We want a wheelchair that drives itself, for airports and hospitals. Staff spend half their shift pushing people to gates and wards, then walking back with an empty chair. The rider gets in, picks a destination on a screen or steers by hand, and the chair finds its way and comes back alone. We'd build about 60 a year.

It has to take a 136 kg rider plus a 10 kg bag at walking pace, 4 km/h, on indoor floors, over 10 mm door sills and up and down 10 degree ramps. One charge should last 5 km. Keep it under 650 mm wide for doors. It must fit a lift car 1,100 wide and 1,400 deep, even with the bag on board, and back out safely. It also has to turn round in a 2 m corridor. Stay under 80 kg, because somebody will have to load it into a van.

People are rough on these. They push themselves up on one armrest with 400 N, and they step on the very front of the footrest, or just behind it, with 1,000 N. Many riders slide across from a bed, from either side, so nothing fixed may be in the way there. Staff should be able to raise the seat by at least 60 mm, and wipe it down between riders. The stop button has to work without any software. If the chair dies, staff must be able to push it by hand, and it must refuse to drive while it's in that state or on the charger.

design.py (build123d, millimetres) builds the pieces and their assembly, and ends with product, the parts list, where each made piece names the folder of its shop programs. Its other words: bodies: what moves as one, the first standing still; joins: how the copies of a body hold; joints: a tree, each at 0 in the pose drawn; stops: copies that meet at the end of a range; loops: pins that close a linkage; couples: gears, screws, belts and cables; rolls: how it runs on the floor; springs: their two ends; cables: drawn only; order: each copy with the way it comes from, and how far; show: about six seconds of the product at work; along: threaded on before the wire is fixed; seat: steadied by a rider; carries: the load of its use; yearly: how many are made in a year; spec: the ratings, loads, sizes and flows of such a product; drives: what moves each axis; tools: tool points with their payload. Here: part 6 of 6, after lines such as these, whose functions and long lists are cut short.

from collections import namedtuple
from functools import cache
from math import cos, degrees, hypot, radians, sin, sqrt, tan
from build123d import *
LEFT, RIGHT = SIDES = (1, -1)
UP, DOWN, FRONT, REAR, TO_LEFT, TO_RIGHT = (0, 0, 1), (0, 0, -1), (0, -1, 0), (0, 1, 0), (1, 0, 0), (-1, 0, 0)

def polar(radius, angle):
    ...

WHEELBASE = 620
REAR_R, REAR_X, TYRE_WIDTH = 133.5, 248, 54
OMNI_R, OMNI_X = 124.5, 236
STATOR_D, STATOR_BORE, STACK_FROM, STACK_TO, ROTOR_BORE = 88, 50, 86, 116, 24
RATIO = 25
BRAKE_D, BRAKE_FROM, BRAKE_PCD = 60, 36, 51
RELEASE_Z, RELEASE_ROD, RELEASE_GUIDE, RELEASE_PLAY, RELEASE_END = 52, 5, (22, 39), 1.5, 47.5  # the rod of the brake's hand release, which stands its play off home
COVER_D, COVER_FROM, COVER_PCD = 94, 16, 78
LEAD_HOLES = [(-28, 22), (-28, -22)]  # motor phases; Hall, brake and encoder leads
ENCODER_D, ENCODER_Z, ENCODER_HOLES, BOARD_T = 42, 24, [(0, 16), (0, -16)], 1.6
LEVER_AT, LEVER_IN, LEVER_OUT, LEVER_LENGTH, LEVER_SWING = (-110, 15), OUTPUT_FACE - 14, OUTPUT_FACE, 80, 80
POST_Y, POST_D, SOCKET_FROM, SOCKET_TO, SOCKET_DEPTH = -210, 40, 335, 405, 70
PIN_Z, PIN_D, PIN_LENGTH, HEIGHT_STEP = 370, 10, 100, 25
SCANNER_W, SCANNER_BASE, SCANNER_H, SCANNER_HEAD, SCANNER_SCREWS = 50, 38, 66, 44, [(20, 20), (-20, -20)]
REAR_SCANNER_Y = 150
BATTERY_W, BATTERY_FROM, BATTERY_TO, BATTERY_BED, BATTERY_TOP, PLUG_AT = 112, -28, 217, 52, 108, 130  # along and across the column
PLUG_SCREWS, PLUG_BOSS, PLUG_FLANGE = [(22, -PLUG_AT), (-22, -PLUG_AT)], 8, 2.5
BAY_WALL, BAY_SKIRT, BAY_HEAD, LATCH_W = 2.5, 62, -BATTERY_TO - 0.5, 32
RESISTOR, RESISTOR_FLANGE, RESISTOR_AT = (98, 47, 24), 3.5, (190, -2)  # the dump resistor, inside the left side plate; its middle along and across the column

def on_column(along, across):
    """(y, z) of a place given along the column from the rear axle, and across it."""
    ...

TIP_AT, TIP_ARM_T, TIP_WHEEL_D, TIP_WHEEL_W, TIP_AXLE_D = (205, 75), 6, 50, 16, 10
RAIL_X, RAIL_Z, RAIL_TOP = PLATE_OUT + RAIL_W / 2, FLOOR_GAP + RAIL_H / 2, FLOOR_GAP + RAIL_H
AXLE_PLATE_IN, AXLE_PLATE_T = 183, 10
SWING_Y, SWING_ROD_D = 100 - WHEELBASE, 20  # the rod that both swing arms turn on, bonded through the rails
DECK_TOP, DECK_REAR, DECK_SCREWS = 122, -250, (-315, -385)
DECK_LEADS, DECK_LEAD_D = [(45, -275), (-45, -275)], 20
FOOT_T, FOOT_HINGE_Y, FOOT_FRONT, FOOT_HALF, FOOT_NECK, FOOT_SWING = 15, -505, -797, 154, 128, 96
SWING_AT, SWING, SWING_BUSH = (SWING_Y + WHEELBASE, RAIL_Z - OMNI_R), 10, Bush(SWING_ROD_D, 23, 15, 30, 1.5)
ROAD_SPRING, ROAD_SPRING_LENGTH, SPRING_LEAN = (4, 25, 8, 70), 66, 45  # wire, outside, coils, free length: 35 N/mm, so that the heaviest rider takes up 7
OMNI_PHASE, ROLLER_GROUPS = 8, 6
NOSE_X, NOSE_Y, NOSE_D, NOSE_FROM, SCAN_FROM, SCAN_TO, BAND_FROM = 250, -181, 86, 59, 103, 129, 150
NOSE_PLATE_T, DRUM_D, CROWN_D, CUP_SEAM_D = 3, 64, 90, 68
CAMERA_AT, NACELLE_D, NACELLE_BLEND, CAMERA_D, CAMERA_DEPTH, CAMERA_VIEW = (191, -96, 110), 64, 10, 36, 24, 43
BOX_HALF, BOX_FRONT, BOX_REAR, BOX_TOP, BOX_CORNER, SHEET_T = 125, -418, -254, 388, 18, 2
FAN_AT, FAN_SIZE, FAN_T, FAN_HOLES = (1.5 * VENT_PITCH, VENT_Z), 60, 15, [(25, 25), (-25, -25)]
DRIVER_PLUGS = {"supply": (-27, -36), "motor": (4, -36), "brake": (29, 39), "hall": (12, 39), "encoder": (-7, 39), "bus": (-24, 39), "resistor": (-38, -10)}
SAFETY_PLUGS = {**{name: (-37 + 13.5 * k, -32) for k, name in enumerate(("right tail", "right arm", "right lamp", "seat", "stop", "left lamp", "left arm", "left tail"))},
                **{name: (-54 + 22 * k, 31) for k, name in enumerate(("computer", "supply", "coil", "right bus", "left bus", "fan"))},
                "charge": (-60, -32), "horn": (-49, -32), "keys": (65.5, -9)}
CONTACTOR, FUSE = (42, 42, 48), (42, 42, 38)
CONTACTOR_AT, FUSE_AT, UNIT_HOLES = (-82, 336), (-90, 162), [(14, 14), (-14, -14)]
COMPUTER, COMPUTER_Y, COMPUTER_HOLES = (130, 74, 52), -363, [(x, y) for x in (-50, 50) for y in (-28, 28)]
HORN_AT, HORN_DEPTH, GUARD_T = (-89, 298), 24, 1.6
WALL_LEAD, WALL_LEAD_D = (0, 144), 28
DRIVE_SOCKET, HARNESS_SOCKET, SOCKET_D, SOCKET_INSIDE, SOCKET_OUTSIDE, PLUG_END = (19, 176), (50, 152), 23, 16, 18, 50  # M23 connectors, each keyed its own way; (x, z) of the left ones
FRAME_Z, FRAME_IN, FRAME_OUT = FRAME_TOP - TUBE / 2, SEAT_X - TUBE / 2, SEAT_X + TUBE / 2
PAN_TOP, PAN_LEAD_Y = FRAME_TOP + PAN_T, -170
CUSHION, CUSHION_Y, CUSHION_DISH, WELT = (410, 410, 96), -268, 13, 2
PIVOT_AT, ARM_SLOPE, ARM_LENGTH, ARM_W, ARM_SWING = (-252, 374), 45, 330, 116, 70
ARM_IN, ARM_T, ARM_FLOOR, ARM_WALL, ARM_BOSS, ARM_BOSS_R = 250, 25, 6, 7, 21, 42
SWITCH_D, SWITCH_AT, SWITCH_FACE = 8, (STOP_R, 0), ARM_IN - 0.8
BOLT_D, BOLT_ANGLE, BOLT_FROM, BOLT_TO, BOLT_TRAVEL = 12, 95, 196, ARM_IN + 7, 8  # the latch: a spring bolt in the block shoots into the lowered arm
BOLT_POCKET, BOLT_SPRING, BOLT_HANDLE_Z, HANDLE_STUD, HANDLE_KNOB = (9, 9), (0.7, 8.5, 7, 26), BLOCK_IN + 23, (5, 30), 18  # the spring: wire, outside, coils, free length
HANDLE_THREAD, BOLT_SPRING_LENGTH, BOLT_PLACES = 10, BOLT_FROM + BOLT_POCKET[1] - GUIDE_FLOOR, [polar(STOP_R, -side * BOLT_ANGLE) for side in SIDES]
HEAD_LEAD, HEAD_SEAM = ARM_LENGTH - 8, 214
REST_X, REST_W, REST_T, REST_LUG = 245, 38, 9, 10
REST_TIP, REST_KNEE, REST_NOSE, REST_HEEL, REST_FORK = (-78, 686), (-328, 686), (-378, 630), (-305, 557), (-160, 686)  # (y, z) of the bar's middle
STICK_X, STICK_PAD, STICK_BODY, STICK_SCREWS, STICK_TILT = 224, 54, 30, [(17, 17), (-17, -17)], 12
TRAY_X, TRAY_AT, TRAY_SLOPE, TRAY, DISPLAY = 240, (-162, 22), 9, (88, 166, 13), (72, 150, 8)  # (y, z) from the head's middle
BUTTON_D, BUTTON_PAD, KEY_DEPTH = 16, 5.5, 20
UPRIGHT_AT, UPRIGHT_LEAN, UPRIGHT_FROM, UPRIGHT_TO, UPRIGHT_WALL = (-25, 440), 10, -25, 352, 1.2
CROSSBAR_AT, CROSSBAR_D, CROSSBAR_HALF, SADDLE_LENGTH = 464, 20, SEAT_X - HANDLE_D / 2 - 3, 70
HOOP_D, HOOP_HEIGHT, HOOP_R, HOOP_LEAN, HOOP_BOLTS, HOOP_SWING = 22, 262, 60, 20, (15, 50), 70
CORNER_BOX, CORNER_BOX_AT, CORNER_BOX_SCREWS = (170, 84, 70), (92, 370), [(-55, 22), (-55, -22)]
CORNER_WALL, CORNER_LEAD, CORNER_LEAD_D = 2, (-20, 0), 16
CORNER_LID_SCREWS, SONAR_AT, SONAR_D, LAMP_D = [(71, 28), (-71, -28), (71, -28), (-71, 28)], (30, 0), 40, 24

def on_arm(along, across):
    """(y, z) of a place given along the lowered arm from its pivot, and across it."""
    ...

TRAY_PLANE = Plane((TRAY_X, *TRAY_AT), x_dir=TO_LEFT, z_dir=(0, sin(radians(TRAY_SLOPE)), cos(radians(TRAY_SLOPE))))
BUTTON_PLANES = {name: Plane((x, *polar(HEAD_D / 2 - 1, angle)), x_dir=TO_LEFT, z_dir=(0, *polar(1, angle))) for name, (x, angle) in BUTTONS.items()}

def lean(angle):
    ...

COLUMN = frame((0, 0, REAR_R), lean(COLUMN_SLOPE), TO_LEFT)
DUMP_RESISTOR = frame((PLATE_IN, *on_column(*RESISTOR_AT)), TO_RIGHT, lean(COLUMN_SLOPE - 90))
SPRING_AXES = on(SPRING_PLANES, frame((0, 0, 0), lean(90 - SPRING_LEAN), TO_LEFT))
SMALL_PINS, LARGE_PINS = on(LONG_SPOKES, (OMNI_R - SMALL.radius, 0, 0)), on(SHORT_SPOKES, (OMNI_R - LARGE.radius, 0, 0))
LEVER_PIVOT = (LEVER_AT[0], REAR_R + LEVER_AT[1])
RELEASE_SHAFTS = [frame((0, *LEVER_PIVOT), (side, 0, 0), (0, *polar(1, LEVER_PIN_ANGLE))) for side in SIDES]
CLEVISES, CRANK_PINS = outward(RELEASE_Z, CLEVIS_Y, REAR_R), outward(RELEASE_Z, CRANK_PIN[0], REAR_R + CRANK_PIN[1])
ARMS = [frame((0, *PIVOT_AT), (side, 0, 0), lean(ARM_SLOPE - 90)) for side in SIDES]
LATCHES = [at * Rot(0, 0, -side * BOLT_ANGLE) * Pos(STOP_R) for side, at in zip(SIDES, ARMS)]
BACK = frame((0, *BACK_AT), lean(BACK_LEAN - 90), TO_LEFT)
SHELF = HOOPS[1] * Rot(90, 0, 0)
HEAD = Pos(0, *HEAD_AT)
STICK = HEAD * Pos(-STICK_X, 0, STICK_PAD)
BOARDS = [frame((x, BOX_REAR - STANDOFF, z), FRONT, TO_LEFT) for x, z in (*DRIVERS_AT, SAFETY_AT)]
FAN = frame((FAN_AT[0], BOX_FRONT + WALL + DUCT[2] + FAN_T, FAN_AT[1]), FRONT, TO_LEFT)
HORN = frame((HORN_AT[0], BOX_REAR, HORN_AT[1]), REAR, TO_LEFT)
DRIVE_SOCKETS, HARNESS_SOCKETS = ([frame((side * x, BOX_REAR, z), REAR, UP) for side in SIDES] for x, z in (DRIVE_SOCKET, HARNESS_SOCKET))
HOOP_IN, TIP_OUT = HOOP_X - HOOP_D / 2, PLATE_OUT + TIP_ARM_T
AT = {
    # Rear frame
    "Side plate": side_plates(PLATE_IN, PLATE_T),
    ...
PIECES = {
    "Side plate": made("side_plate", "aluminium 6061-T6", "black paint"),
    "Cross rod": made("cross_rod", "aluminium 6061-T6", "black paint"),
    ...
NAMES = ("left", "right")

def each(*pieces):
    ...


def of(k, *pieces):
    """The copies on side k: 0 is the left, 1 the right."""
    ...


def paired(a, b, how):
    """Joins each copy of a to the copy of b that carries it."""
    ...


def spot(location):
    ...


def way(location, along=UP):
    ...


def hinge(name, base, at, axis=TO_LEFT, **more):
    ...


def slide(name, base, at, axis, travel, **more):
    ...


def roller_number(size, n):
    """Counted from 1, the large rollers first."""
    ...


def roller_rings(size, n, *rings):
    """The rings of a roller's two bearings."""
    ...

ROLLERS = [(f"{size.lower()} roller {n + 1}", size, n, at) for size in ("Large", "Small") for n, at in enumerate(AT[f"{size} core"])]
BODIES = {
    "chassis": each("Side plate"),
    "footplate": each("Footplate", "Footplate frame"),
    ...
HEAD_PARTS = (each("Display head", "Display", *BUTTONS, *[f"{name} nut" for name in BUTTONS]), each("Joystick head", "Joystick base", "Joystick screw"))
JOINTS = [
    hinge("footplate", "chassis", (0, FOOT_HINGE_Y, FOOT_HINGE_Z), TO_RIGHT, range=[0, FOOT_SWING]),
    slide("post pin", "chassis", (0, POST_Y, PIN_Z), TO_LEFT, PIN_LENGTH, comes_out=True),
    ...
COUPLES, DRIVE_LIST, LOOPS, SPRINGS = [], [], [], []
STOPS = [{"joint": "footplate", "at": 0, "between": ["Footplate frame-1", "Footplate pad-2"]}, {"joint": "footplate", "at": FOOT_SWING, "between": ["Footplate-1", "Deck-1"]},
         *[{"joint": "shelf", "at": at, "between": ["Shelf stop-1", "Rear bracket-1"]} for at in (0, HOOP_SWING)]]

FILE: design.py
for k, (side, name) in enumerate(zip(SIDES, NAMES)):
    n = k + 1
    BODIES.update({
        f"{name} wheel": of(k, "Output shaft", "Reducer carrier", "Carrier key", "Wheel key", "Wheel bearing inner", "Sleeve", "Wheel hub", "Rim", "Rim screw", "Tyre", "Wheel washer", "Wheel screw", "Wheel cap"),
        f"{name} rotor": of(k, "Rotor shaft", "Rotor", "Rotor bearing inner", "Reducer sun", "Brake disc", "Magnet holder", "Encoder magnet"),
        f"{name} omni wheel": of(k, "Hub barrel", "Hub bearing outer", "Hub disc", "Disc screw", "Short spoke", "Long spoke", "Spoke screw", "Roller pin", "Long roller pin", "Roller screw", "Omni cap")
        + [copy for _, size, j, _ in ROLLERS if j // (2 * ROLLER_GROUPS) == k for copy in (*sum(roller_rings(size, j + 1, "inner"), []), f"Roller spacer-{roller_number(size, j + 1)}")],
        f"{name} anti-tip wheel": of(k, "Anti-tip wheel"),
        f"{name} swing arm": of(k, "Swing arm", "Swing hub", "Swing bush", "Spring stud", "Stub axle", "Stub washer", "Stub screw", "Hub bearing inner", "Hub spacer", "Hub washer", "Hub screw")
        + of(k, "Spring seat")[:1],
        f"{name} brake release": of(k, "Release lever", "Lever pin", "Release shaft", "Release crank", "Crank screw", "Lever washer", "Lever spring", "Lever nut"),
        f"{name} release link": of(k, "Release link"),
        f"{name} release rod": of(k, "Release rod", "Clevis", "Clevis pin", "Clevis clip"),
        f"{name} latch": of(k, "Latch bolt", "Latch handle"),
        f"{name} arm": of(k, "Arm beam", "Pivot bush", "Arm cover", "Arm cover screw", "Armrest", "Armrest screw", "Head screw") + HEAD_PARTS[k]})
    JOINTS += [hinge(f"{name} wheel", "chassis", (side * REAR_X, 0, REAR_R)),
               hinge(f"{name} rotor", "chassis", (side * (STACK_FROM + STACK_TO) / 2, 0, REAR_R)),
               hinge(f"{name} swing arm", "chassis", (side * AXLE_PLATE_IN, SWING_Y, RAIL_Z), TO_RIGHT, range=[0, SWING]),
               hinge(f"{name} omni wheel", f"{name} swing arm", (side * OMNI_X, -WHEELBASE, OMNI_R)),
               hinge(f"{name} anti-tip wheel", "chassis", (side * (TIP_OUT + TIP_WHEEL_W / 2), *TIP_AT)),
               hinge(f"{name} brake release", "chassis", (side * LEVER_OUT, *LEVER_PIVOT), TO_RIGHT, range=[0, LEVER_SWING], holds_by=[f"Lever washer-{n}", f"Lever plate-{n}"]),
               hinge(f"{name} release link", f"{name} brake release", spot(CRANK_PINS[k])),
               {"name": f"{name} release rod", "type": "slide", "on": "chassis", "moves": f"{name} release rod", "at": [side * RELEASE_Z, -RELEASE_GUIDE[1], REAR_R], "axis": FRONT},
               slide(f"{name} latch", "seat", spot(LATCHES[k] * Pos(0, 0, BOLT_HANDLE_Z)), (-side, 0, 0), BOLT_TRAVEL),
               hinge(f"{name} arm", "seat", (side * ARM_IN, *PIVOT_AT), TO_RIGHT, range=[0, ARM_SWING], after={f"{name} latch": BOLT_TRAVEL}, holds_by=[f"Latch bolt-{n}", f"Arm beam-{n}"])]
    SPRINGS += [{"copy": f"{piece}-{n}", "from": [base, spot(AT[piece][k])], "to": [top, spot(AT[piece][k] * Pos(0, 0, length))]}
                for piece, base, top, length in (("Latch spring", "seat", f"{name} latch", BOLT_SPRING_LENGTH), ("Road spring", f"{name} swing arm", "chassis", ROAD_SPRING_LENGTH))]
    COUPLES.append({"follows": f"{name} rotor", "drive": f"{name} wheel", "ratio": RATIO, "between": [f"Reducer sun-{n}", f"Reducer carrier-{n}"], "unit": True})
    LOOPS.append({"between": [f"{name} release link", f"{name} release rod"], "at": spot(CLEVISES[k]), "axis": TO_LEFT})
    # 21 N m climbs 10 degrees with 164 kg in all; the heaviest rider with luggage takes 27, for the length of a ramp
    DRIVE_LIST.append({"joint": f"{name} wheel", "by": [f"Stator-{n}", f"Rotor-{n}"], "rated": 21, "peak": 42, "speed": 480, "brake": True})
    STOPS += [{"joint": f"{name} arm", "at": at, "between": [f"Arm beam-{n}", f"Stop pin-{n}"]} for at in (0, ARM_SWING)]
    STOPS += [{"joint": f"{name} latch", "at": at, "between": [f"Latch handle-{n}", f"Pivot block-{n}"]} for at in (0, BOLT_TRAVEL)]
    STOPS += [{"joint": f"{name} brake release", "at": at, "between": [f"Release lever-{n}", f"Lever plate-{n}"]} for at in (0, LEVER_SWING)]
    STOPS += [{"joint": f"{name} swing arm", "at": at, "between": [f"Swing arm-{n}", buffer]} for at, buffer in zip((0, SWING), of(k, "Buffer"))]
JOINTS += [hinge(name, f"{NAMES[n // (2 * ROLLER_GROUPS)]} omni wheel", spot(at), way(at)) for name, _, n, at in ROLLERS]
JOINTS.append({"name": "joystick", "type": "ball", "on": "right arm", "moves": "joystick", "at": spot(STICK), "axis": UP,
               "range": {"tilt": [-STICK_TILT, STICK_TILT], "lean": [-STICK_TILT, STICK_TILT]}, "holds_by": ["Joystick base-1", "Joystick lever-1"]})

# Screws in tapped metal get medium threadlocker; all nuts on bolts are self-locking
JOINS = [
    *paired("Stator", "Motor housing", "glue"), *paired("Rotor", "Rotor shaft", "glue"), *paired("Magnet holder", "Rotor shaft", "glue"), *paired("Encoder magnet", "Magnet holder", "glue"),
    *paired("Rotor bearing inner", "Rotor shaft", "press"), *paired("Wheel bearing inner", "Output shaft", "press"), *paired("Wheel bearing outer", "Output housing", "press"),
    *[[of(k, "Rotor bearing outer")[0], f"Motor housing-{k + 1}", "press"] for k in range(2)],  # the other one floats in the end shield
    *paired("Lip seal", "Output housing", "press"), *paired("Wheel cap", "Rim", "snap"), ["Battery-1", "Battery bay-1", "snap"],
    *paired("Tyre", "Rim", "press"),  # warmed, and stretched on until its rib drops into the rim's groove
    *paired("Bay insert", "Battery bay", "press"),  # knurled, and melted in
    *paired("Release crank", "Release shaft", "weld"),  # TIG, in a jig that clocks the crank to the pin's hole
    *paired("Lever pin", "Release shaft", "press"), *paired("Lever pin", "Release lever", "press"),
    # front frame: TIG
    *paired("Rail", "Centre beam", "weld"), *paired("Outrigger", "Rail", "weld"), *paired("Axle plate", "Outrigger", "weld"),
    *paired("Rail nose", "Rail", "weld"), *paired("Footplate pin", "Deck", "glue"), ["Footplate frame-1", "Footplate-1", "glue"],
    *[[pad, seat, "glue"] for pad, seat in zip(each("Footplate pad"), ("Rail-1", "Rail nose-1", "Rail-2", "Rail nose-2", "Centre beam-1"))],
    *paired("Rail", "Swing rod", "glue"),  # with retaining compound
    *paired("Swing hub", "Swing arm", "weld"), *paired("Swing bush", "Swing hub", "press"), *paired("Buffer", "Axle plate", "glue"),
    *paired("Scanner tube", "Scanner strut", "weld"), *paired("Scanner tube", "Scanner arm", "weld"),
    *paired("Hub bearing outer", "Hub barrel", "press"), *paired("Roller pin", "Long spoke", "press"), *paired("Long roller pin", "Short spoke", "press"),
    *[[spoke, disc, "glue"] for k in range(2) for spoke in of(k, "Short spoke", "Long spoke") for disc in of(k, "Hub disc")],  # screwed, with the tabs bedded in retaining compound
    *[[ring, f"{size} core-{n + 1}", "press"] for _, size, n, _ in ROLLERS for ring, in roller_rings(size, n + 1, "outer")],
    *paired("Large tread", "Large core", "overmould"), *paired("Small tread", "Small core", "overmould"),
    *[[f"Omni cap-{k + 1}", of(k, "Hub disc")[1], "snap"] for k in range(2)],
    *[[f"Camera-{k + 1}", f"{name.title()} front fender-1", "glue"] for k, name in enumerate(NAMES)],
    *paired("Lamp strip", "Scanner pod", "glue"), *paired("Light band", "Scanner pod", "glue"),
    *paired("Standoff", "Electronics chassis", "press"),  # self-clinching
    *paired("Cover lid", "Electronics cover", "glue"), *paired("Cover panel", "Electronics cover", "glue"),
    # seat frame: TIG
    ["Seat post-1", "Seat beam-1", "weld"], *paired("Seat rail", "Seat beam", "weld"), *[[tube, rail, "weld"] for tube in each("Cross tube") for rail in each("Seat rail")],
    *paired("Seat peg", "Seat rail", "weld"), *paired("Arm plate", "Seat rail", "weld"), *paired("Rear bracket", "Seat rail", "weld"), *paired("Upright", "Rear bracket", "weld"),
    *paired("Peg plug", "Seat peg", "press"), *paired("Seat rail plug", "Seat rail", "press"), *paired("Post plug", "Seat post", "press"), *paired("Upright plug", "Upright", "press"),
    # the cushions stick on self-adhesive hook-and-loop tape, and pull off
    ["Seat switch-1", "Seat pan-1", "glue"], ["Seat cushion-1", "Seat pan-1", "glue"], ["Back cushion-1", "Back shell-1", "glue"],
    *paired("Stop pin", "Pivot block", "glue"), *paired("Latch guide", "Pivot block", "glue"),  # with retaining compound
    *paired("Arm switch", "Pivot block", "glue"), *paired("Pivot bush", "Arm beam", "press"),
    ["Display-1", "Display head-1", "glue"], ["Joystick knob-1", "Joystick lever-1", "glue"],
    *paired("Collar", "Upright", "clamp"), *paired("Grip", "Handle", "press"), ["Bar grip-1", "Crossbar-1", "press"],
    *[[stop, "Hoop-2", "press"] for stop in each("Shelf stop")],  # slotted pins, drawn as they are squeezed in
    *paired("Handle insert", "Handle", "glue"), *paired("Hoop insert", "Hoop", "glue"), ["Reflector-1", "End panel-1", "glue"],
    *paired("Sonar", "Sensor box", "glue"), *paired("Tail lamp", "Sensor box", "glue"),
]


# ---- Order of assembly
def put(copies, source=None, travel=60, **more):
    step = {"put": [copies] if isinstance(copies, str) else list(copies), **more}
    return {**step, "from": list(source), "travel": travel} if source else step


def group(name, steps, source=None, travel=60, **more):
    """Built aside, then fitted."""
    return [{"group": name, "steps": steps}, put("@" + name, source, travel, **more)]


def back(direction):
    return [-v for v in direction]


def sideways(*pieces, travel=60, inside=False):
    return [put(of(k, piece), (-side if inside else side, 0, 0), travel) for piece in pieces for k, side in enumerate(SIDES)]


def bearing(kind, k, n):
    return [of(k, f"{kind} bearing outer")[n], of(k, f"{kind} bearing inner")[n]]


def drive_steps(k, name, out):
    inward, sleeves = back(out), of(k, "Sleeve")
    rotor = [put(of(k, "Rotor shaft")), put(of(k, "Rotor"), inward, 95), put(bearing("Rotor", k, 1), out, 40)]
    shield = [put(of(k, "End shield")), put(of(k, "Bearing spring"), inward, 15), put(of(k, "Shield O-ring"), inward, 10)]
    magnet = [put(of(k, "Magnet holder")), put(of(k, "Encoder magnet"), inward, 10)]
    shaft = [put(of(k, "Output shaft")), *[put(key, source, 15) for key, source in zip(of(k, "Carrier key"), (REAR, FRONT))]]
    output = [put(of(k, "Output housing")), put(bearing("Wheel", k, 1), inward, 45), put(of(k, "Wheel circlip"), inward, 30), put(sleeves[0], inward, 35), put(bearing("Wheel", k, 0), inward, 20),
              *group(f"{name} output shaft", shaft, inward, 80), put(of(k, "Lip seal"), out, 40), put(sleeves[1], out, 40),
              *[put(key, source, 25) for key, source in zip(of(k, "Wheel key"), (REAR, FRONT))]]
    cover = [put(of(k, "Drive cover")), put(of(k, "Drive grommet"), inward, 10), put(of(k, "Encoder board"), out, 45), put(of(k, "Encoder screw"), out, 50)]
    return [put(of(k, "Motor housing")), put(bearing("Rotor", k, 0), out, 80), put(of(k, "Stator"), out, 70), *group(f"{name} rotor", rotor, out, 120),
            *group(f"{name} end shield", shield, out, 40), put(of(k, "Reducer ring", "Reducer sun", "Reducer carrier"), out, 25), *group(f"{name} output", output, out, 30),
            put(of(k, "Tie screw"), out, 80), put(of(k, "Brake body", "Brake disc", "Release rod"), inward, 40), put(of(k, "Brake screw"), inward, 45), *group(f"{name} magnet", magnet, inward, 15),
            *group(f"{name} drive cover", cover, inward, 40), put(of(k, "Drive cover screw"), inward, 60)]


def roller(size, n):
    """The tread is moulded over its core; a bearing is pressed in from each end."""
    along, (near, far) = way(AT[f"{size} core"][n - 1]), roller_rings(size, n, "outer", "inner")
    steps = [put(f"{size} core-{n}"), put(f"{size} tread-{n}", back(along), 35), put(near, back(along), 10), put(f"Roller spacer-{roller_number(size, n)}", along, 30), put(far, along, 25)]
    return group(f"{size} roller {n}", steps, along, 20)


def omni_steps(k, name, out):
    inward, discs, screws, spoke_screws = back(out), of(k, "Hub disc"), of(k, "Disc screw"), of(k, "Spoke screw")
    steps = [put(of(k, "Hub barrel")), put(bearing("Hub", k, 0), inward, 20), put(of(k, "Hub spacer"), out, 40), put(bearing("Hub", k, 1), out, 20),
             put(discs[0], inward, 20), put(screws[:3], inward, 25), put(discs[1], out, 20), put(screws[3:], out, 25)]
    for j, (spoke, axle) in enumerate(zip(of(k, "Short spoke", "Long spoke"), of(k, "Long roller pin", "Roller pin"))):  # the large pairs first, then the small ones between them
        p, q = k * 2 * ROLLER_GROUPS + j, k * ROLLER_GROUPS + j % ROLLER_GROUPS
        size, at = ("Large", LARGE_PINS[q]) if j < ROLLER_GROUPS else ("Small", SMALL_PINS[q])
        pair = [put(spoke), put(axle, back(way(at)), 28), *roller(size, 2 * q + 1), *roller(size, 2 * q + 2),
                put(f"Roller screw-{2 * p + 1}", back(way(at)), 30), put(f"Roller screw-{2 * p + 2}", way(at), 30)]
        steps += group(f"roller pair {p + 1}", pair, way(at, TO_LEFT), 95)
    return steps + [put(spoke_screws[:2 * ROLLER_GROUPS], inward, 20), put(spoke_screws[2 * ROLLER_GROUPS:], out, 20)]


def swing_steps(k, name, out):
    """The spring is squeezed 4 by hand as the arm slides onto its rod."""
    inward, bushes, seats, up = back(out), of(k, "Swing bush"), of(k, "Spring seat"), way(SPRING_AXES[k])
    return [put(of(k, "Swing arm")), put(of(k, "Swing hub"), inward, 15), put(bushes[0], inward, 20), put(bushes[1], out, 20), put(of(k, "Stub axle"), out, 15),
            put(of(k, "Stub washer"), inward, 10), put(of(k, "Stub screw"), inward, 30), put(of(k, "Spring stud"), up, 15), put(seats[0], up, 15), put(of(k, "Road spring"), up, 15), put(seats[1], up, 15)]


def bracket_steps(k, name, out):
    return [put(of(k, "Scanner strut")), put(of(k, "Scanner tube"), out, 10), put(of(k, "Scanner arm"), out, 10)]


def pod_steps(k, name, out):
    return [put(of(k, "Scanner pod")), put(of(k, "Lamp strip"), UP, 20), put(of(k, "Light band"), UP, 20), put(of(k, "Pod lid"), UP, 10), put(of(k, "Lid screw"), UP, 20)]


def scanner_steps(k, name, out):
    return [put(f"Scanner-{k + 1}"), put(of(k, "Scanner plate"), DOWN, 10), put(of(k, "Scanner screw"), DOWN, 15)]


def lever_steps(k, name, out):
    inward = back(out)
    return [put(of(k, "Release shaft")), put(of(k, "Release crank"), inward, 10), put(of(k, "Release link"), inward, 10), put(of(k, "Crank screw"), inward, 20),
            put(of(k, "Shaft bracket"), out, 150), put(of(k, "Release lever"), out, 40), put(of(k, "Lever pin"), way(RELEASE_SHAFTS[k], TO_RIGHT), 35)]


def arm_steps(k, name, out):
    inward, bushes = back(out), of(k, "Pivot bush")
    buttons = [step for button, face in BUTTON_PLANES.items() for step in (put(f"{button}-1", tuple(face.z_dir), 35), put(f"{button} nut-1", path=[list(-22 * face.z_dir), [55, 0, 0]]))]
    head = ([put("Display head-1"), put("Display-1", tuple(TRAY_PLANE.z_dir), 15), *buttons],
            [put("Joystick head-1"), put(each("Joystick base", "Joystick lever"), UP, 35), put(each("Joystick screw"), UP, 15), put("Joystick knob-1", UP, 20)])[k]
    return [put(of(k, "Arm beam")), put(bushes[0], inward, 15), put(bushes[1], out, 20), *group(f"{name} head", head, inward, 45), put(of(k, "Head screw"), out, 45),
            put(of(k, "Armrest"), inward, 30), put(of(k, "Armrest screw"), out, 40), put(of(k, "Pivot spring"), out, 15), put(of(k, "Pivot pin"), out, 105),
            put(of(k, "Arm cover"), out, 25), put(of(k, "Arm cover screw"), inward, 25)]


def block_steps(k, name, out):
    return [put(of(k, "Pivot block")), put(of(k, "Stop pin"), out, 30), put(of(k, "Latch guide"), back(out), 40), put(of(k, "Latch spring"), out, 70), put(of(k, "Latch bolt"), out, 60),
            put(of(k, "Latch handle"), way(LATCHES[k], TO_LEFT), 25)]


def handle_steps(k, name, out):
    return [put(of(k, "Handle")), put(of(k, "Handle insert"), back(lean(UPRIGHT_LEAN)), CROSSBAR_AT + 40)]


def sensor_box_steps(k, out):
    return [put(of(k, "Sensor box")), put(of(k, "Sonar"), out, 30), put(of(k, "Tail lamp"), REAR, 25), put(of(k, "Sensor lid"), back(out), 10), put(of(k, "Sensor lid screw"), back(out), 20),
            put(of(k, "Lid grommet"), back(out), 10)]


def per_side(title, steps, source=None, travel=60):
    return [step for k, (side, name) in enumerate(zip(SIDES, NAMES)) for step in group(f"{name} {title}", steps(k, name, (side, 0, 0)), source or (side, 0, 0), travel)]


ACROSS_COLUMN, UP_UPRIGHT, OFF_BACK, OFF_SHELF = way(COLUMN), lean(UPRIGHT_LEAN), way(BACK), way(SHELF)
SEAT_STEPS = [
    put("Seat beam-1"), put("Seat post-1", DOWN), put("Seat rail-1", TO_LEFT), put(each("Cross tube"), TO_RIGHT), put("Seat rail-2", TO_RIGHT),
    *sideways("Seat peg", "Arm plate", "Rear bracket"), put(each("Upright"), UP_UPRIGHT, 100),
    put(each("Peg plug")[::2], DOWN, 20), put(each("Peg plug")[1::2], UP, 20), put(each("Seat rail plug"), FRONT, 20),
    put("Post plug-1", DOWN, 20), put(each("Upright plug"), back(UP_UPRIGHT), 20),
    *per_side("pivot block", block_steps), *sideways("Block screw", "Arm switch", inside=True),
    put("Seat pan-1", UP), put(each("Pan screw"), UP, 20), put(each("Collar"), UP_UPRIGHT, 25),
    *group("push frame", [put("Crossbar-1"), put("Bar grip-1", TO_LEFT, 280), *sideways("Saddle", travel=80), *per_side("handle", handle_steps),
                          *sideways("Crossbar screw"), put(each("Grip"), way(AT["Grip"][0]), 110)], UP_UPRIGHT, 370),
    put("Back shell-1", OFF_BACK, 110), *sideways("Back bolt"), *sideways("Back nut", inside=True, travel=25),
    put("Belt reel-1", TO_RIGHT), put("Belt buckle-1", TO_LEFT), *sideways("Belt screw", inside=True, travel=25),
    *group("fixed hoop", [put("Hoop-1"), put(of(0, "Hoop insert"), back(lean(HOOP_LEAN)), 70)], lean(HOOP_LEAN), 90),
    *group("shelf", [put("Hoop-2"), put(of(1, "Hoop insert"), back(lean(HOOP_LEAN)), 70), put("Shelf plate-1", OFF_SHELF), put("End panel-1", back(OFF_SHELF)), put(each("Panel bolt"), back(OFF_SHELF)), put(each("Panel nut"), OFF_SHELF),
                     put("Reflector-1", back(OFF_SHELF))], REAR, 90),
    put(each("Hoop washer", "Friction washer"), REAR, 120), *sideways("Shelf stop", "Shelf spring", "Shelf pivot", "Hoop bolt"), *sideways("Hoop nut", inside=True, travel=25),
    *per_side("sensor box", lambda k, name, out: sensor_box_steps(k, out), DOWN, 90), *sideways("Sensor box screw"),
    *per_side("arm", arm_steps, travel=85), *sideways("Pivot nut", inside=True, travel=35),
    put("Seat switch-1", UP, 20), put("Back cushion-1", OFF_BACK, 40), put("Seat cushion-1", path=[[0, 0, 5], [0, -420, 0]]),
]
ORDER = [
    put("Side plate-1"), put("Dump resistor-1", TO_RIGHT), put(each("Resistor screw"), TO_RIGHT), put(each("Cross rod", "Post socket"), TO_RIGHT),
    *group("rear scanner", [put("Scanner shelf-1"), put("Scanner-3", UP), put(each("Rear scanner screw"), DOWN, 25)], TO_RIGHT, 60),
    put("Side plate-2", TO_RIGHT), *sideways("Socket screw"),
    *group("anti-tip", [put("Anti-tip axle-1"), *sideways("Anti-tip arm", "Anti-tip wheel", "Anti-tip washer", "Anti-tip screw", travel=30)], REAR, 120), *sideways("Tail screw", "Shelf screw"),
    *group("battery bay", [put("Battery bay-1"), *sideways("Bay insert", travel=10), put("Battery socket-1", back(ACROSS_COLUMN), 30), put(each("Connector screw"), back(ACROSS_COLUMN), 20)],
           ACROSS_COLUMN, 70), *sideways("Bay screw"),
    *per_side("drive", drive_steps, travel=70), *sideways("Drive screw"), put(each("Clevis"), FRONT, 15),
    *per_side("release lever", lever_steps, FRONT, 70), *sideways("Shaft bracket screw", travel=25), *sideways("Clevis pin", inside=True, travel=20), put(each("Clevis clip"), DOWN, 15),
    *group("front frame", [put("Centre beam-1"), *sideways("Rail", "Outrigger", "Axle plate"), put(each("Rail nose"), FRONT, 25),
                           put("Swing rod-1", TO_LEFT, 300), put(each("Footplate pad"), UP, 10), *sideways("Buffer", travel=15)], FRONT, 180),
    *sideways("Coupling screw"), *per_side("swing arm", swing_steps, travel=110), *sideways("Swing washer", "Swing screw", travel=25), put(each("Spring screw"), way(SPRING_AXES[0]), 25),
    put("Deck-1", UP), *group("footplate", [put("Footplate-1"), put("Footplate frame-1", DOWN, 15)], UP, 60), *sideways("Footplate pin"),
    *per_side("scanner bracket", bracket_steps, travel=30), *sideways("Strut screw", travel=25), put(each("Left front fender", "Right front fender"), UP, 190),
    *sideways("Front fender screw", travel=30), *sideways("Dome screw", inside=True, travel=30), put(each("Camera"), FRONT, 30),
    *per_side("pod", pod_steps, FRONT, 120), put(each("Pod screw"), way(AT["Pod screw"][0]), 25), *per_side("scanner", scanner_steps, DOWN, 80), put(each("Scanner plate screw", "Nose screw"), DOWN, 20),
    *per_side("omni wheel", omni_steps, travel=70), *sideways("Hub washer", "Hub screw", "Omni cap", travel=30),
    *group("electronics chassis", [put("Electronics chassis-1"), put(each("Standoff", "Wall grommet"), REAR, 15), put(each("Contactor", "Main fuse"), FRONT), put(each("Unit screw"), REAR, 15),
                                   put(each("Horn", "Drive socket", "Harness socket"), REAR, 30), put(each("Horn nut", "Socket ring"), FRONT, 60),
                                   put("Computer-1", UP), put(each("Computer screw"), DOWN, 15)], path=[[0, 0, 5], [0, -40, 0], [0, 0, 290]]),
    put(each("Deck screw"), UP, 36), put(each("Floor grommet"), UP, 12), put(each("Driver board", "Safety board"), FRONT, 40), put(each("Board screw"), FRONT, 15),
    put(each("Drive plug"), REAR, 20),
    *sideways("Lever plate", travel=80), *sideways("Lever washer", "Lever spring", "Lever nut", travel=20),
    *[put(f"{name.title()} fender-1", (side, 0, 0), 110) for side, name in zip(SIDES, NAMES)], *sideways("Fender screw", travel=90),
    *sideways("Wheel hub", "Wheel washer", "Wheel screw", travel=35),
    *per_side("rear wheel", lambda k, name, out: [put(of(k, "Rim")), put(of(k, "Tyre"), out)], travel=70), *sideways("Rim screw", "Wheel cap", travel=35),
    *group("seat", SEAT_STEPS, UP, 200), put("Post pin-1", path=[[PIN_LENGTH + 5, 0, 0], [0, 90, 0], [0, 0, -62], [0, 440, 0]]),
    *[put(of(k, "Harness plug"), path=[[0, 14, 0], [side * 100, 0, 0]]) for k, side in enumerate(SIDES)],
    *group("electronics cover", [put("Electronics cover-1"), put("Cover panel-1", REAR, 30), put("Cover lid-1", UP, 15),
                                 put("Fan-1", REAR, 40), put("Fan guard-1", REAR, 30), put(each("Fan screw"), REAR, 40)],
           path=[[0, -120, 0], [0, 0, 1.5], [0, -100, 0]]),
    *[put(copy, way(at), 20) for copy, at in zip(each("Cover screw"), AT["Cover screw"])],
    put("Battery-1", path=[[60 * v for v in ACROSS_COLUMN], [0, 400, 0]]),
]


# Rails:  25.2 V, 40 A    battery > 40 A fuse > contactor > both driver boards (18 A peak each), in red, and back to the minus bar, in black
#         25.2 V, 2 A     on each driver board, behind its own fuse > brake (0.35 A) and the board's converter
#         25.2 V, 5 A     battery > 5 A fuse > safety board, by twin leads; the main switch on the left head turns both its converters on, by the key lead:
#                         with the switch off they draw 0.4 mA, and the contactor stays open
#         12 V, 3 A       safety board's first converter, fused > its controller, arm switches, lamps, horn and fan (7 W)
#         12 V, 3 A       its second converter, fused > computer (20 W), and through that the 5 V rail (6 W): 2.2 A
#         12 V, 1 A       the first converter > the computer's sensor ports > scanners and sonars (7 W)
#         5 V, 2 A        computer > cameras, display, joystick
#         12 V and 3.3 V, 0.2 A, on each driver board > gate drivers; controller, Hall sensors, thermistor, encoder
# Each motor: its driver board's three half bridges, by the phase lead (3 x 2.5 mm2); its Hall sensors and thermistor by the Hall lead.
#   It brakes into the battery; with a full pack the left driver board switches in the dump resistor at 29.6 V, by the resistor lead (2 x 1 mm2), for 15 s at most.
#   If the bus still passes 30 V the driver shorts the windings and drops the brake, and a suppressor takes the first surge
# Each brake: two switches in series on its driver board, one opened by the controller and one by the enable line, by the brake lead (4 x 0.25 mm2);
#   by hand, the release lever's crank and link. The release resets itself, and its break contact, open from 3 of its stroke, goes back by the same lead
# Each encoder: its driver board's SPI port, by the encoder lead
# Enable line: safety controller > charging socket's break contact (charge lead) > stop button > left release contact > right release contact > both drivers' gate drivers and brake switches (bus leads).
#   Whichever opens, the motors lose their torque and the brake coils their current, with no program in between: a charger's plug or a released brake bars driving
# Stop button: its second break contact is in series with the contactor's coil and the watchdog's switch, by the stop lead
# Seat switch, arm switches and horn button (key lead): inputs of the safety board. Pod lamps, tail lamps, fan and horn: its switched outputs; the computer sounds the horn too
# Scanners, cameras, sonars, display and joystick: ports of the computer, each by its own lead
# Each drive's four leads end in one plug, and the five or six leads of each side of the seat in another; their contacts are crimped on the bench and go into the plug last
def rounded(corners, radius):
    """Points and directions along straight runs, with an arc at every corner."""
    points = [Vector(*at) for at in corners]
    ways = [(b - a).normalized() for a, b in zip(points, points[1:])]
    run = [(points[0], ways[0])]
    for at, before, after in zip(points[1:], ways, ways[1:]):
        reach = radius * tan(radians(before.get_angle(after) / 2))
        run += [(at - before * reach, before), (at + after * reach, after)]
    return [([round(v, 2) for v in at], [round(v, 4) for v in along]) for at, along in (*run, (points[-1], ways[-1]))]


def lead(d, *legs, finish="black rubber", radius=None):
    """Each leg is tied to one body; between two legs the cable hangs free."""
    return {"d": d, "finish": finish, "through": [[body, *point] for body, corners in legs for point in rounded(corners, radius or 3.2 * d)]}


def sided(side, *points, shift=(0, 0, 0)):
    return [(side * (x + shift[0]), y + shift[1], z + shift[2]) for x, y, z in points]


def plugged(board, at, depth, height=9):
    """The last run into a plug on a board, from so far in front of the housing's wall."""
    x, y, z = spot(board * Pos(*at, BOARD_T + height))
    return [(x, BOX_REAR - depth, z), (x, y, z)]


def through_socket(d, legs, socket, at, *inside):
    """A lead whose last leg ends in a plug, and the one that goes on from its socket, to the computer if no other way is given."""
    (x, y, z), start = spot(socket * Pos(*at, PLUG_END)), spot(socket * Pos(*at, -SOCKET_INSIDE))
    *hanging, (body, corners) = legs
    way_on = [(x, inside[0][1], z), *inside] if inside else [(x, PORT_Y, z)]
    return [lead(d, *hanging, (body, [*corners, (x, y + 26, z), (x, y, z)])), lead(d, ("chassis", [start, *way_on]))]


def to_safety(name, depth):
    return plugged(BOARDS[2], SAFETY_PLUGS[name], depth)


def behind(button, first, second, x=0):
    """Two points on a line along a button's axis, so far behind its pad."""
    return [tuple(BUTTON_PLANES[button].from_local_coords((x, 0, -depth))) for depth in (first, second)]


PORT_Y, LEAD_Z = COMPUTER_Y + COMPUTER[1] / 2, WALL_LEAD[1]
FUSE_FRONT, CONTACTOR_FRONT = (BOX_REAR - SHEET_T - size[2] for size in (FUSE, CONTACTOR))
BATTERY_PLUG = on_column(PLUG_AT, BATTERY_BED - BAY_WALL - PLUG_BOSS - PLUG_FLANGE)
PLUS_PIN, MINUS_PIN = ((DRIVER_PLUGS["supply"][0] + x, DRIVER_PLUGS["supply"][1]) for x in (3.6, -3.6))
CABLES = [
    lead(8, ("chassis", [(0, *BATTERY_PLUG), (0, -140, LEAD_Z + 4), (0, -288, LEAD_Z + 4), (FUSE_AT[0] + FUSE[0] / 2, -288, LEAD_Z + 4)])),
    lead(5, ("chassis", [(-98, FUSE_FRONT, FUSE_AT[1]), (-98, -325, FUSE_AT[1]), (-98, -325, CONTACTOR_AT[1]), (-98, CONTACTOR_FRONT, CONTACTOR_AT[1])]), finish="red rubber"),
    *[lead(5, ("chassis", [(x, CONTACTOR_FRONT, 324), (x, BOX_REAR - depth, 324), *plugged(board, PLUS_PIN, depth, 13)]), finish="red rubber")
      for board, x, depth in zip(BOARDS, (-68, -77), (100, 72))],
    *[lead(5, ("chassis", [(x, FUSE_FRONT, z), (x, BOX_REAR - depth, z), *plugged(board, MINUS_PIN, depth, 13)])) for board, (x, z), depth in zip(BOARDS, ((-74, 179), (-84, 150)), (88, 60))],
    lead(4, ("chassis", [(-91, FUSE_FRONT, FUSE_AT[1]), (-91, -336, FUSE_AT[1]), (-91, -336, 345), *to_safety("supply", 82)])),
    lead(3, ("chassis", [(-8, *BATTERY_PLUG), (-8, -140, LEAD_Z), (-8, -278, LEAD_Z), (-8, -278, 166), (-4, -304, 185), (-4, -304, 280), *to_safety("charge", 50)])),
    lead(3, ("chassis", [spot(HORN * Pos(0, 0, -HORN_DEPTH)), spot(HORN * Pos(0, 0, -40)), *to_safety("horn", 40)])),
    lead(3, ("chassis", [(-68, CONTACTOR_FRONT, 350), (-68, -316, 350), *to_safety("coil", 62)])),
    lead(5, ("chassis", [(COMPUTER[0] / 2, -345, 145), (84, -345, 145), (84, -345, 300), *to_safety("computer", 91)])),
    lead(3, ("chassis", [spot(FAN * Pos(FAN_SIZE / 2 - 2, 12)), spot(FAN * Pos(FAN_SIZE / 2 - 2, 12, -20)), *to_safety("fan", 116)])),
    lead(4, ("chassis", [(0, REAR_SCANNER_Y - SCANNER_W / 2, 126), (0, 70, 120), (0, 10, REAR_R), (0, -90, REAR_R), (0, -170, LEAD_Z - 5), (0, PORT_Y, LEAD_Z - 5)])),
    lead(5, ("chassis", [*[spot(DUMP_RESISTOR * Pos(-RESISTOR[0] / 2 - off, 0, RESISTOR[2] / 2)) for off in (0, 27)], (36, -152, LEAD_Z + 5), (9, -200, LEAD_Z + 2), (9, BOX_REAR - 41, LEAD_Z + 2),
                         *plugged(BOARDS[0], DRIVER_PLUGS["resistor"], 41)])),
]

for k, (side, name) in enumerate(zip(SIDES, NAMES)):
    board, arm = BOARDS[k], ARMS[k]
    coil, (phase_y, phase_z), (signal_y, signal_z) = STACK_FROM - 8, *[(y, REAR_R + side * z) for y, z in LEAD_HOLES]
    phases = sided(side, (coil, phase_y, phase_z), (-8.5, phase_y, phase_z), (-8.5, -75, phase_z - side * 10))
    CABLES += [lead(3, ("chassis", [*to_safety(f"{name} bus", 34)[::-1], *plugged(board, DRIVER_PLUGS["bus"], 34)])),
               *through_socket(7, [("chassis", phases)], DRIVE_SOCKETS[k], (-5, 0), *plugged(board, DRIVER_PLUGS["motor"], 62, 28))]
    starts = {"hall": ((0, -1.8, 1.1), [(coil, 0, 0)]), "encoder": ((3.2, 1.8, 1.1), [(ENCODER_Z + 4, 11.5, 9), (ENCODER_Z + 4, 0, 0)]),
              "brake": ((1.6, 0, -2.1), [(BRAKE_FROM, 7, 11), (BRAKE_FROM - 6, 7, 11), (COVER_FROM + 8, 0, 0)])}
    for j, (plug, ((dx, dy, dz), start)) in enumerate(starts.items()):
        inside = [(x, signal_y + (y or dy), signal_z + side * (z or dz)) for x, y, z in (*start, (3 + dx, 0, 0))]
        outside = sided(side, *inside, (3 + dx, signal_y + dy - 4, signal_z + side * (dz - 26)), (24 + dx, -110, signal_z + side * dz))
        CABLES += through_socket(3, [("chassis", outside)], DRIVE_SOCKETS[k], (4, 4 * j - 4), *plugged(board, DRIVER_PLUGS[plug], 32 + 4 * j))

    # pod: beside the scanner's arm, over its tube, down the axle plate, over outrigger and swing hub, under the deck and up through the housing's floor
    floor_x, floor_y = DECK_LEADS[0]

    def way_down(off, top):
        """One of three leads side by side, so far off the middle one."""
        return [*sided(side, (174.5, -638, 205), (174.5, -638, 107), (174.5, -594, 107), (174.5, -578, 102), (116, -548, 102), shift=(off, off, 0)),
                *sided(side, (116, -508, 102), (116, -498, 80), shift=(off, 0, 0)),
                *sided(side, (116, -439, 80), (109, -439, 110), (58, -439, 110), (34, -439, 92), (34, -380, 92), (floor_x, floor_y, 96), (floor_x, floor_y, top - off), shift=(off, 0, off))]

    over_wheel = [(232, -681, 281), (212, -650, 262), (184, -638, 232)]
    nose_y, camera = NOSE_Y - WHEELBASE, (CAMERA_AT[0] - 10, CAMERA_AT[1] + CAMERA_DEPTH - WHEELBASE, OMNI_R + CAMERA_AT[2] - 6)
    CABLES += [
        lead(4, ("chassis", [*sided(side, *[(NOSE_X - 7, *at) for at in ((nose_y + SCANNER_W / 2, 212), (-752, 212), (-745, 273), (-708, 273))], *over_wheel), *way_down(0, 132), (side * floor_x, PORT_Y, 132)])),
        lead(3, ("chassis", [*sided(side, camera, (camera[0] - 4, -664, camera[2] - 2)), *way_down(-4, 135), (side * (floor_x - 4), PORT_Y, 135)])),
        lead(3, ("chassis", [*sided(side, (NOSE_X, nose_y - DRUM_D / 2, OMNI_R + BAND_FROM + 6), (NOSE_X, -708, OMNI_R + BAND_FROM + 6)), *sided(side, *over_wheel, shift=(4, 3, 0)),
                             *way_down(3.5, 143.5), ((68, -18)[k], -298, 185), *to_safety(f"{name} lamp", 44)]))]

    # seat: each lead hangs in a loop that takes up the seat's height range
    def from_seat(d, legs, j, *inside):
        at = polar(5, 60 * j)
        z = HARNESS_SOCKET[1] + at[0]
        return through_socket(d, [*legs, ("chassis", sided(side, (128 - 4 * j, -115, 195), (128 - 4 * j, -150, z), (92 - 2 * j, -174, z)))], HARNESS_SOCKETS[k], at, *inside)

    def along_arm(v, lane, *head):
        """From the head, along a lane of the beam's pocket, and through the pivot pin, v off its axis."""
        pocket = [(HEAD_LEAD, v, 242), (HEAD_LEAD, v, 264), (290, lane, 264), (110, lane, 264), (50, lane, 278), (24, v, 279.5), (0, v, 279.5), (0, v, 262)]
        y, z = on_arm(0, -side * v)
        return ((f"{name} arm", [*[spot(HEAD * Pos(*at)) for at in head], *[spot(arm * Pos(*at)) for at in pocket]]),
                ("seat", sided(side, (FRAME_OUT, y, z), (172 + 2 * v, y, z), (172 + 2 * v, -215, z))))

    if side == LEFT:
        CABLES += [*from_seat(4, along_arm(0, 12, (TRAY_X - 8, -98, 15), (TRAY_X - 8, -60, 4), (222, -14, -4)), 0),
                   *from_seat(3, along_arm(-3.7, -12, *behind("Stop button", 26, 46)), 1, *to_safety("stop", 56)),
                   *from_seat(3, along_arm(3.7, 18, *behind("Horn button", KEY_DEPTH, 56, -3)), 5, *to_safety("keys", 62)),
                   *[lead(1.5, ("left arm", [spot(HEAD * Pos(*at)) for at in (*behind("Main switch", KEY_DEPTH, depth, x0), *behind("Horn button", depth, KEY_DEPTH, x1))]), finish=finish)
                     for x0, x1, depth, finish in ((-3, 5, 26, "red rubber"), (3, 2, 30, "black rubber"))]]  # the main switch's two cores of the key lead
    else:
        CABLES += [*from_seat(3, along_arm(0, 12, (-STICK_X, 0, STICK_PAD - 28), (-STICK_X, 0, 0)), 0),
                   *from_seat(3, [("seat", [(0, PAN_LEAD_Y, PAN_TOP), (0, PAN_LEAD_Y, FRAME_Z), (-155, PAN_LEAD_Y, FRAME_Z), (-155, PAN_LEAD_Y, 390), (-155, -150, 390)])], 1, *to_safety("seat", 56))]
    switch_y, switch_z = on_arm(*SWITCH_AT)
    box_y, box_z = CORNER_BOX_AT
    sonar = sided(side, (FRAME_OUT - 22, box_y + SONAR_AT[0], box_z), (160, box_y + SONAR_AT[0], box_z), (160, box_y + CORNER_LEAD[0], box_z - 2), (118, box_y + CORNER_LEAD[0], box_z - 2), (118, 85, 335))
    tail = sided(side, (FRAME_OUT - CORNER_BOX[2] / 2, box_y + CORNER_BOX[0] / 2 - 16, box_z), (170, 135, box_z + 8), (170, box_y + CORNER_LEAD[0], box_z + 3), (112, box_y + CORNER_LEAD[0], box_z + 3), (112, 85, 335))
    CABLES += [*from_seat(3, [("seat", sided(side, (SWITCH_FACE - 40, switch_y, switch_z), (160, switch_y, switch_z), (160, -215, switch_z)))], 2, *to_safety(f"{name} arm", 68)),
               *from_seat(3, [("seat", sonar)], 3), *from_seat(3, [("seat", tail)], 4, *to_safety(f"{name} tail", 50))]

product = {
    "name": "Self-driving wheelchair",
    "yearly": 60,
    "pieces": PIECES,
    "bodies": BODIES,
    "joins": JOINS,
    "joints": JOINTS,
    "stops": STOPS,
    "loops": LOOPS,
    "couples": COUPLES,
    "springs": SPRINGS,
    "drives": DRIVE_LIST,
    "rolls": {"along": FRONT, "wheels": [*[[f"{name} wheel", f"Tyre-{k + 1}"] for k, name in enumerate(NAMES)],
                                         *[[f"{name} omni wheel", *of(k, "Large tread", "Small tread")] for k, name in enumerate(NAMES)]]},
    "tools": [{"on": "Seat cushion-1", "at": [0, POST_Y, PAN_TOP + CUSHION[2] - CUSHION_DISH], "payload_kg": 136}],
    "cables": CABLES,
    "order": ORDER,
    "carries": [{"on": ["Seat pan-1"], "newtons": 1335}, {"on": ["Footplate-1"], "newtons": 1000}],
    "seat": "Seat cushion-1",
    "show": [{"move": {"right latch": BOLT_TRAVEL, "left latch": BOLT_TRAVEL}, "seconds": 0.3},
             {"move": {"right arm": ARM_SWING, "left arm": ARM_SWING, "footplate": 80}, "seconds": 1.2},
             {"move": {"right arm": 0, "left arm": 0, "footplate": 0, "shelf": HOOP_SWING}, "seconds": 1.2},
             {"move": {"right latch": 0, "left latch": 0}, "seconds": 0.2},
             {"light": True, "seconds": 0.4},
             {"move": {"roll": 900, "joystick.tilt": STICK_TILT}, "seconds": 2},
             {"move": {"roll": 0, "joystick.tilt": 0, "shelf": 0}, "seconds": 1.8}],
    "spec": {"grams": 65000, "volts": 25.2, "watts": 360,
             # a rider leans on an armrest behind its pivot, and steps on the footplate's front edge or the deck
             "loads": [{"on": "Armrest-2", "newtons": 400, "way": DOWN, "at": [-REST_X, -200, REST_TIP[1] + REST_T / 2]},
                       {"on": "Footplate-1", "newtons": 1000, "way": DOWN, "at": [0, FOOT_FRONT + 15, DECK_TOP]},
                       {"on": "Deck-1", "newtons": 1000, "way": DOWN, "at": [0, -458, DECK_TOP]}]},
}
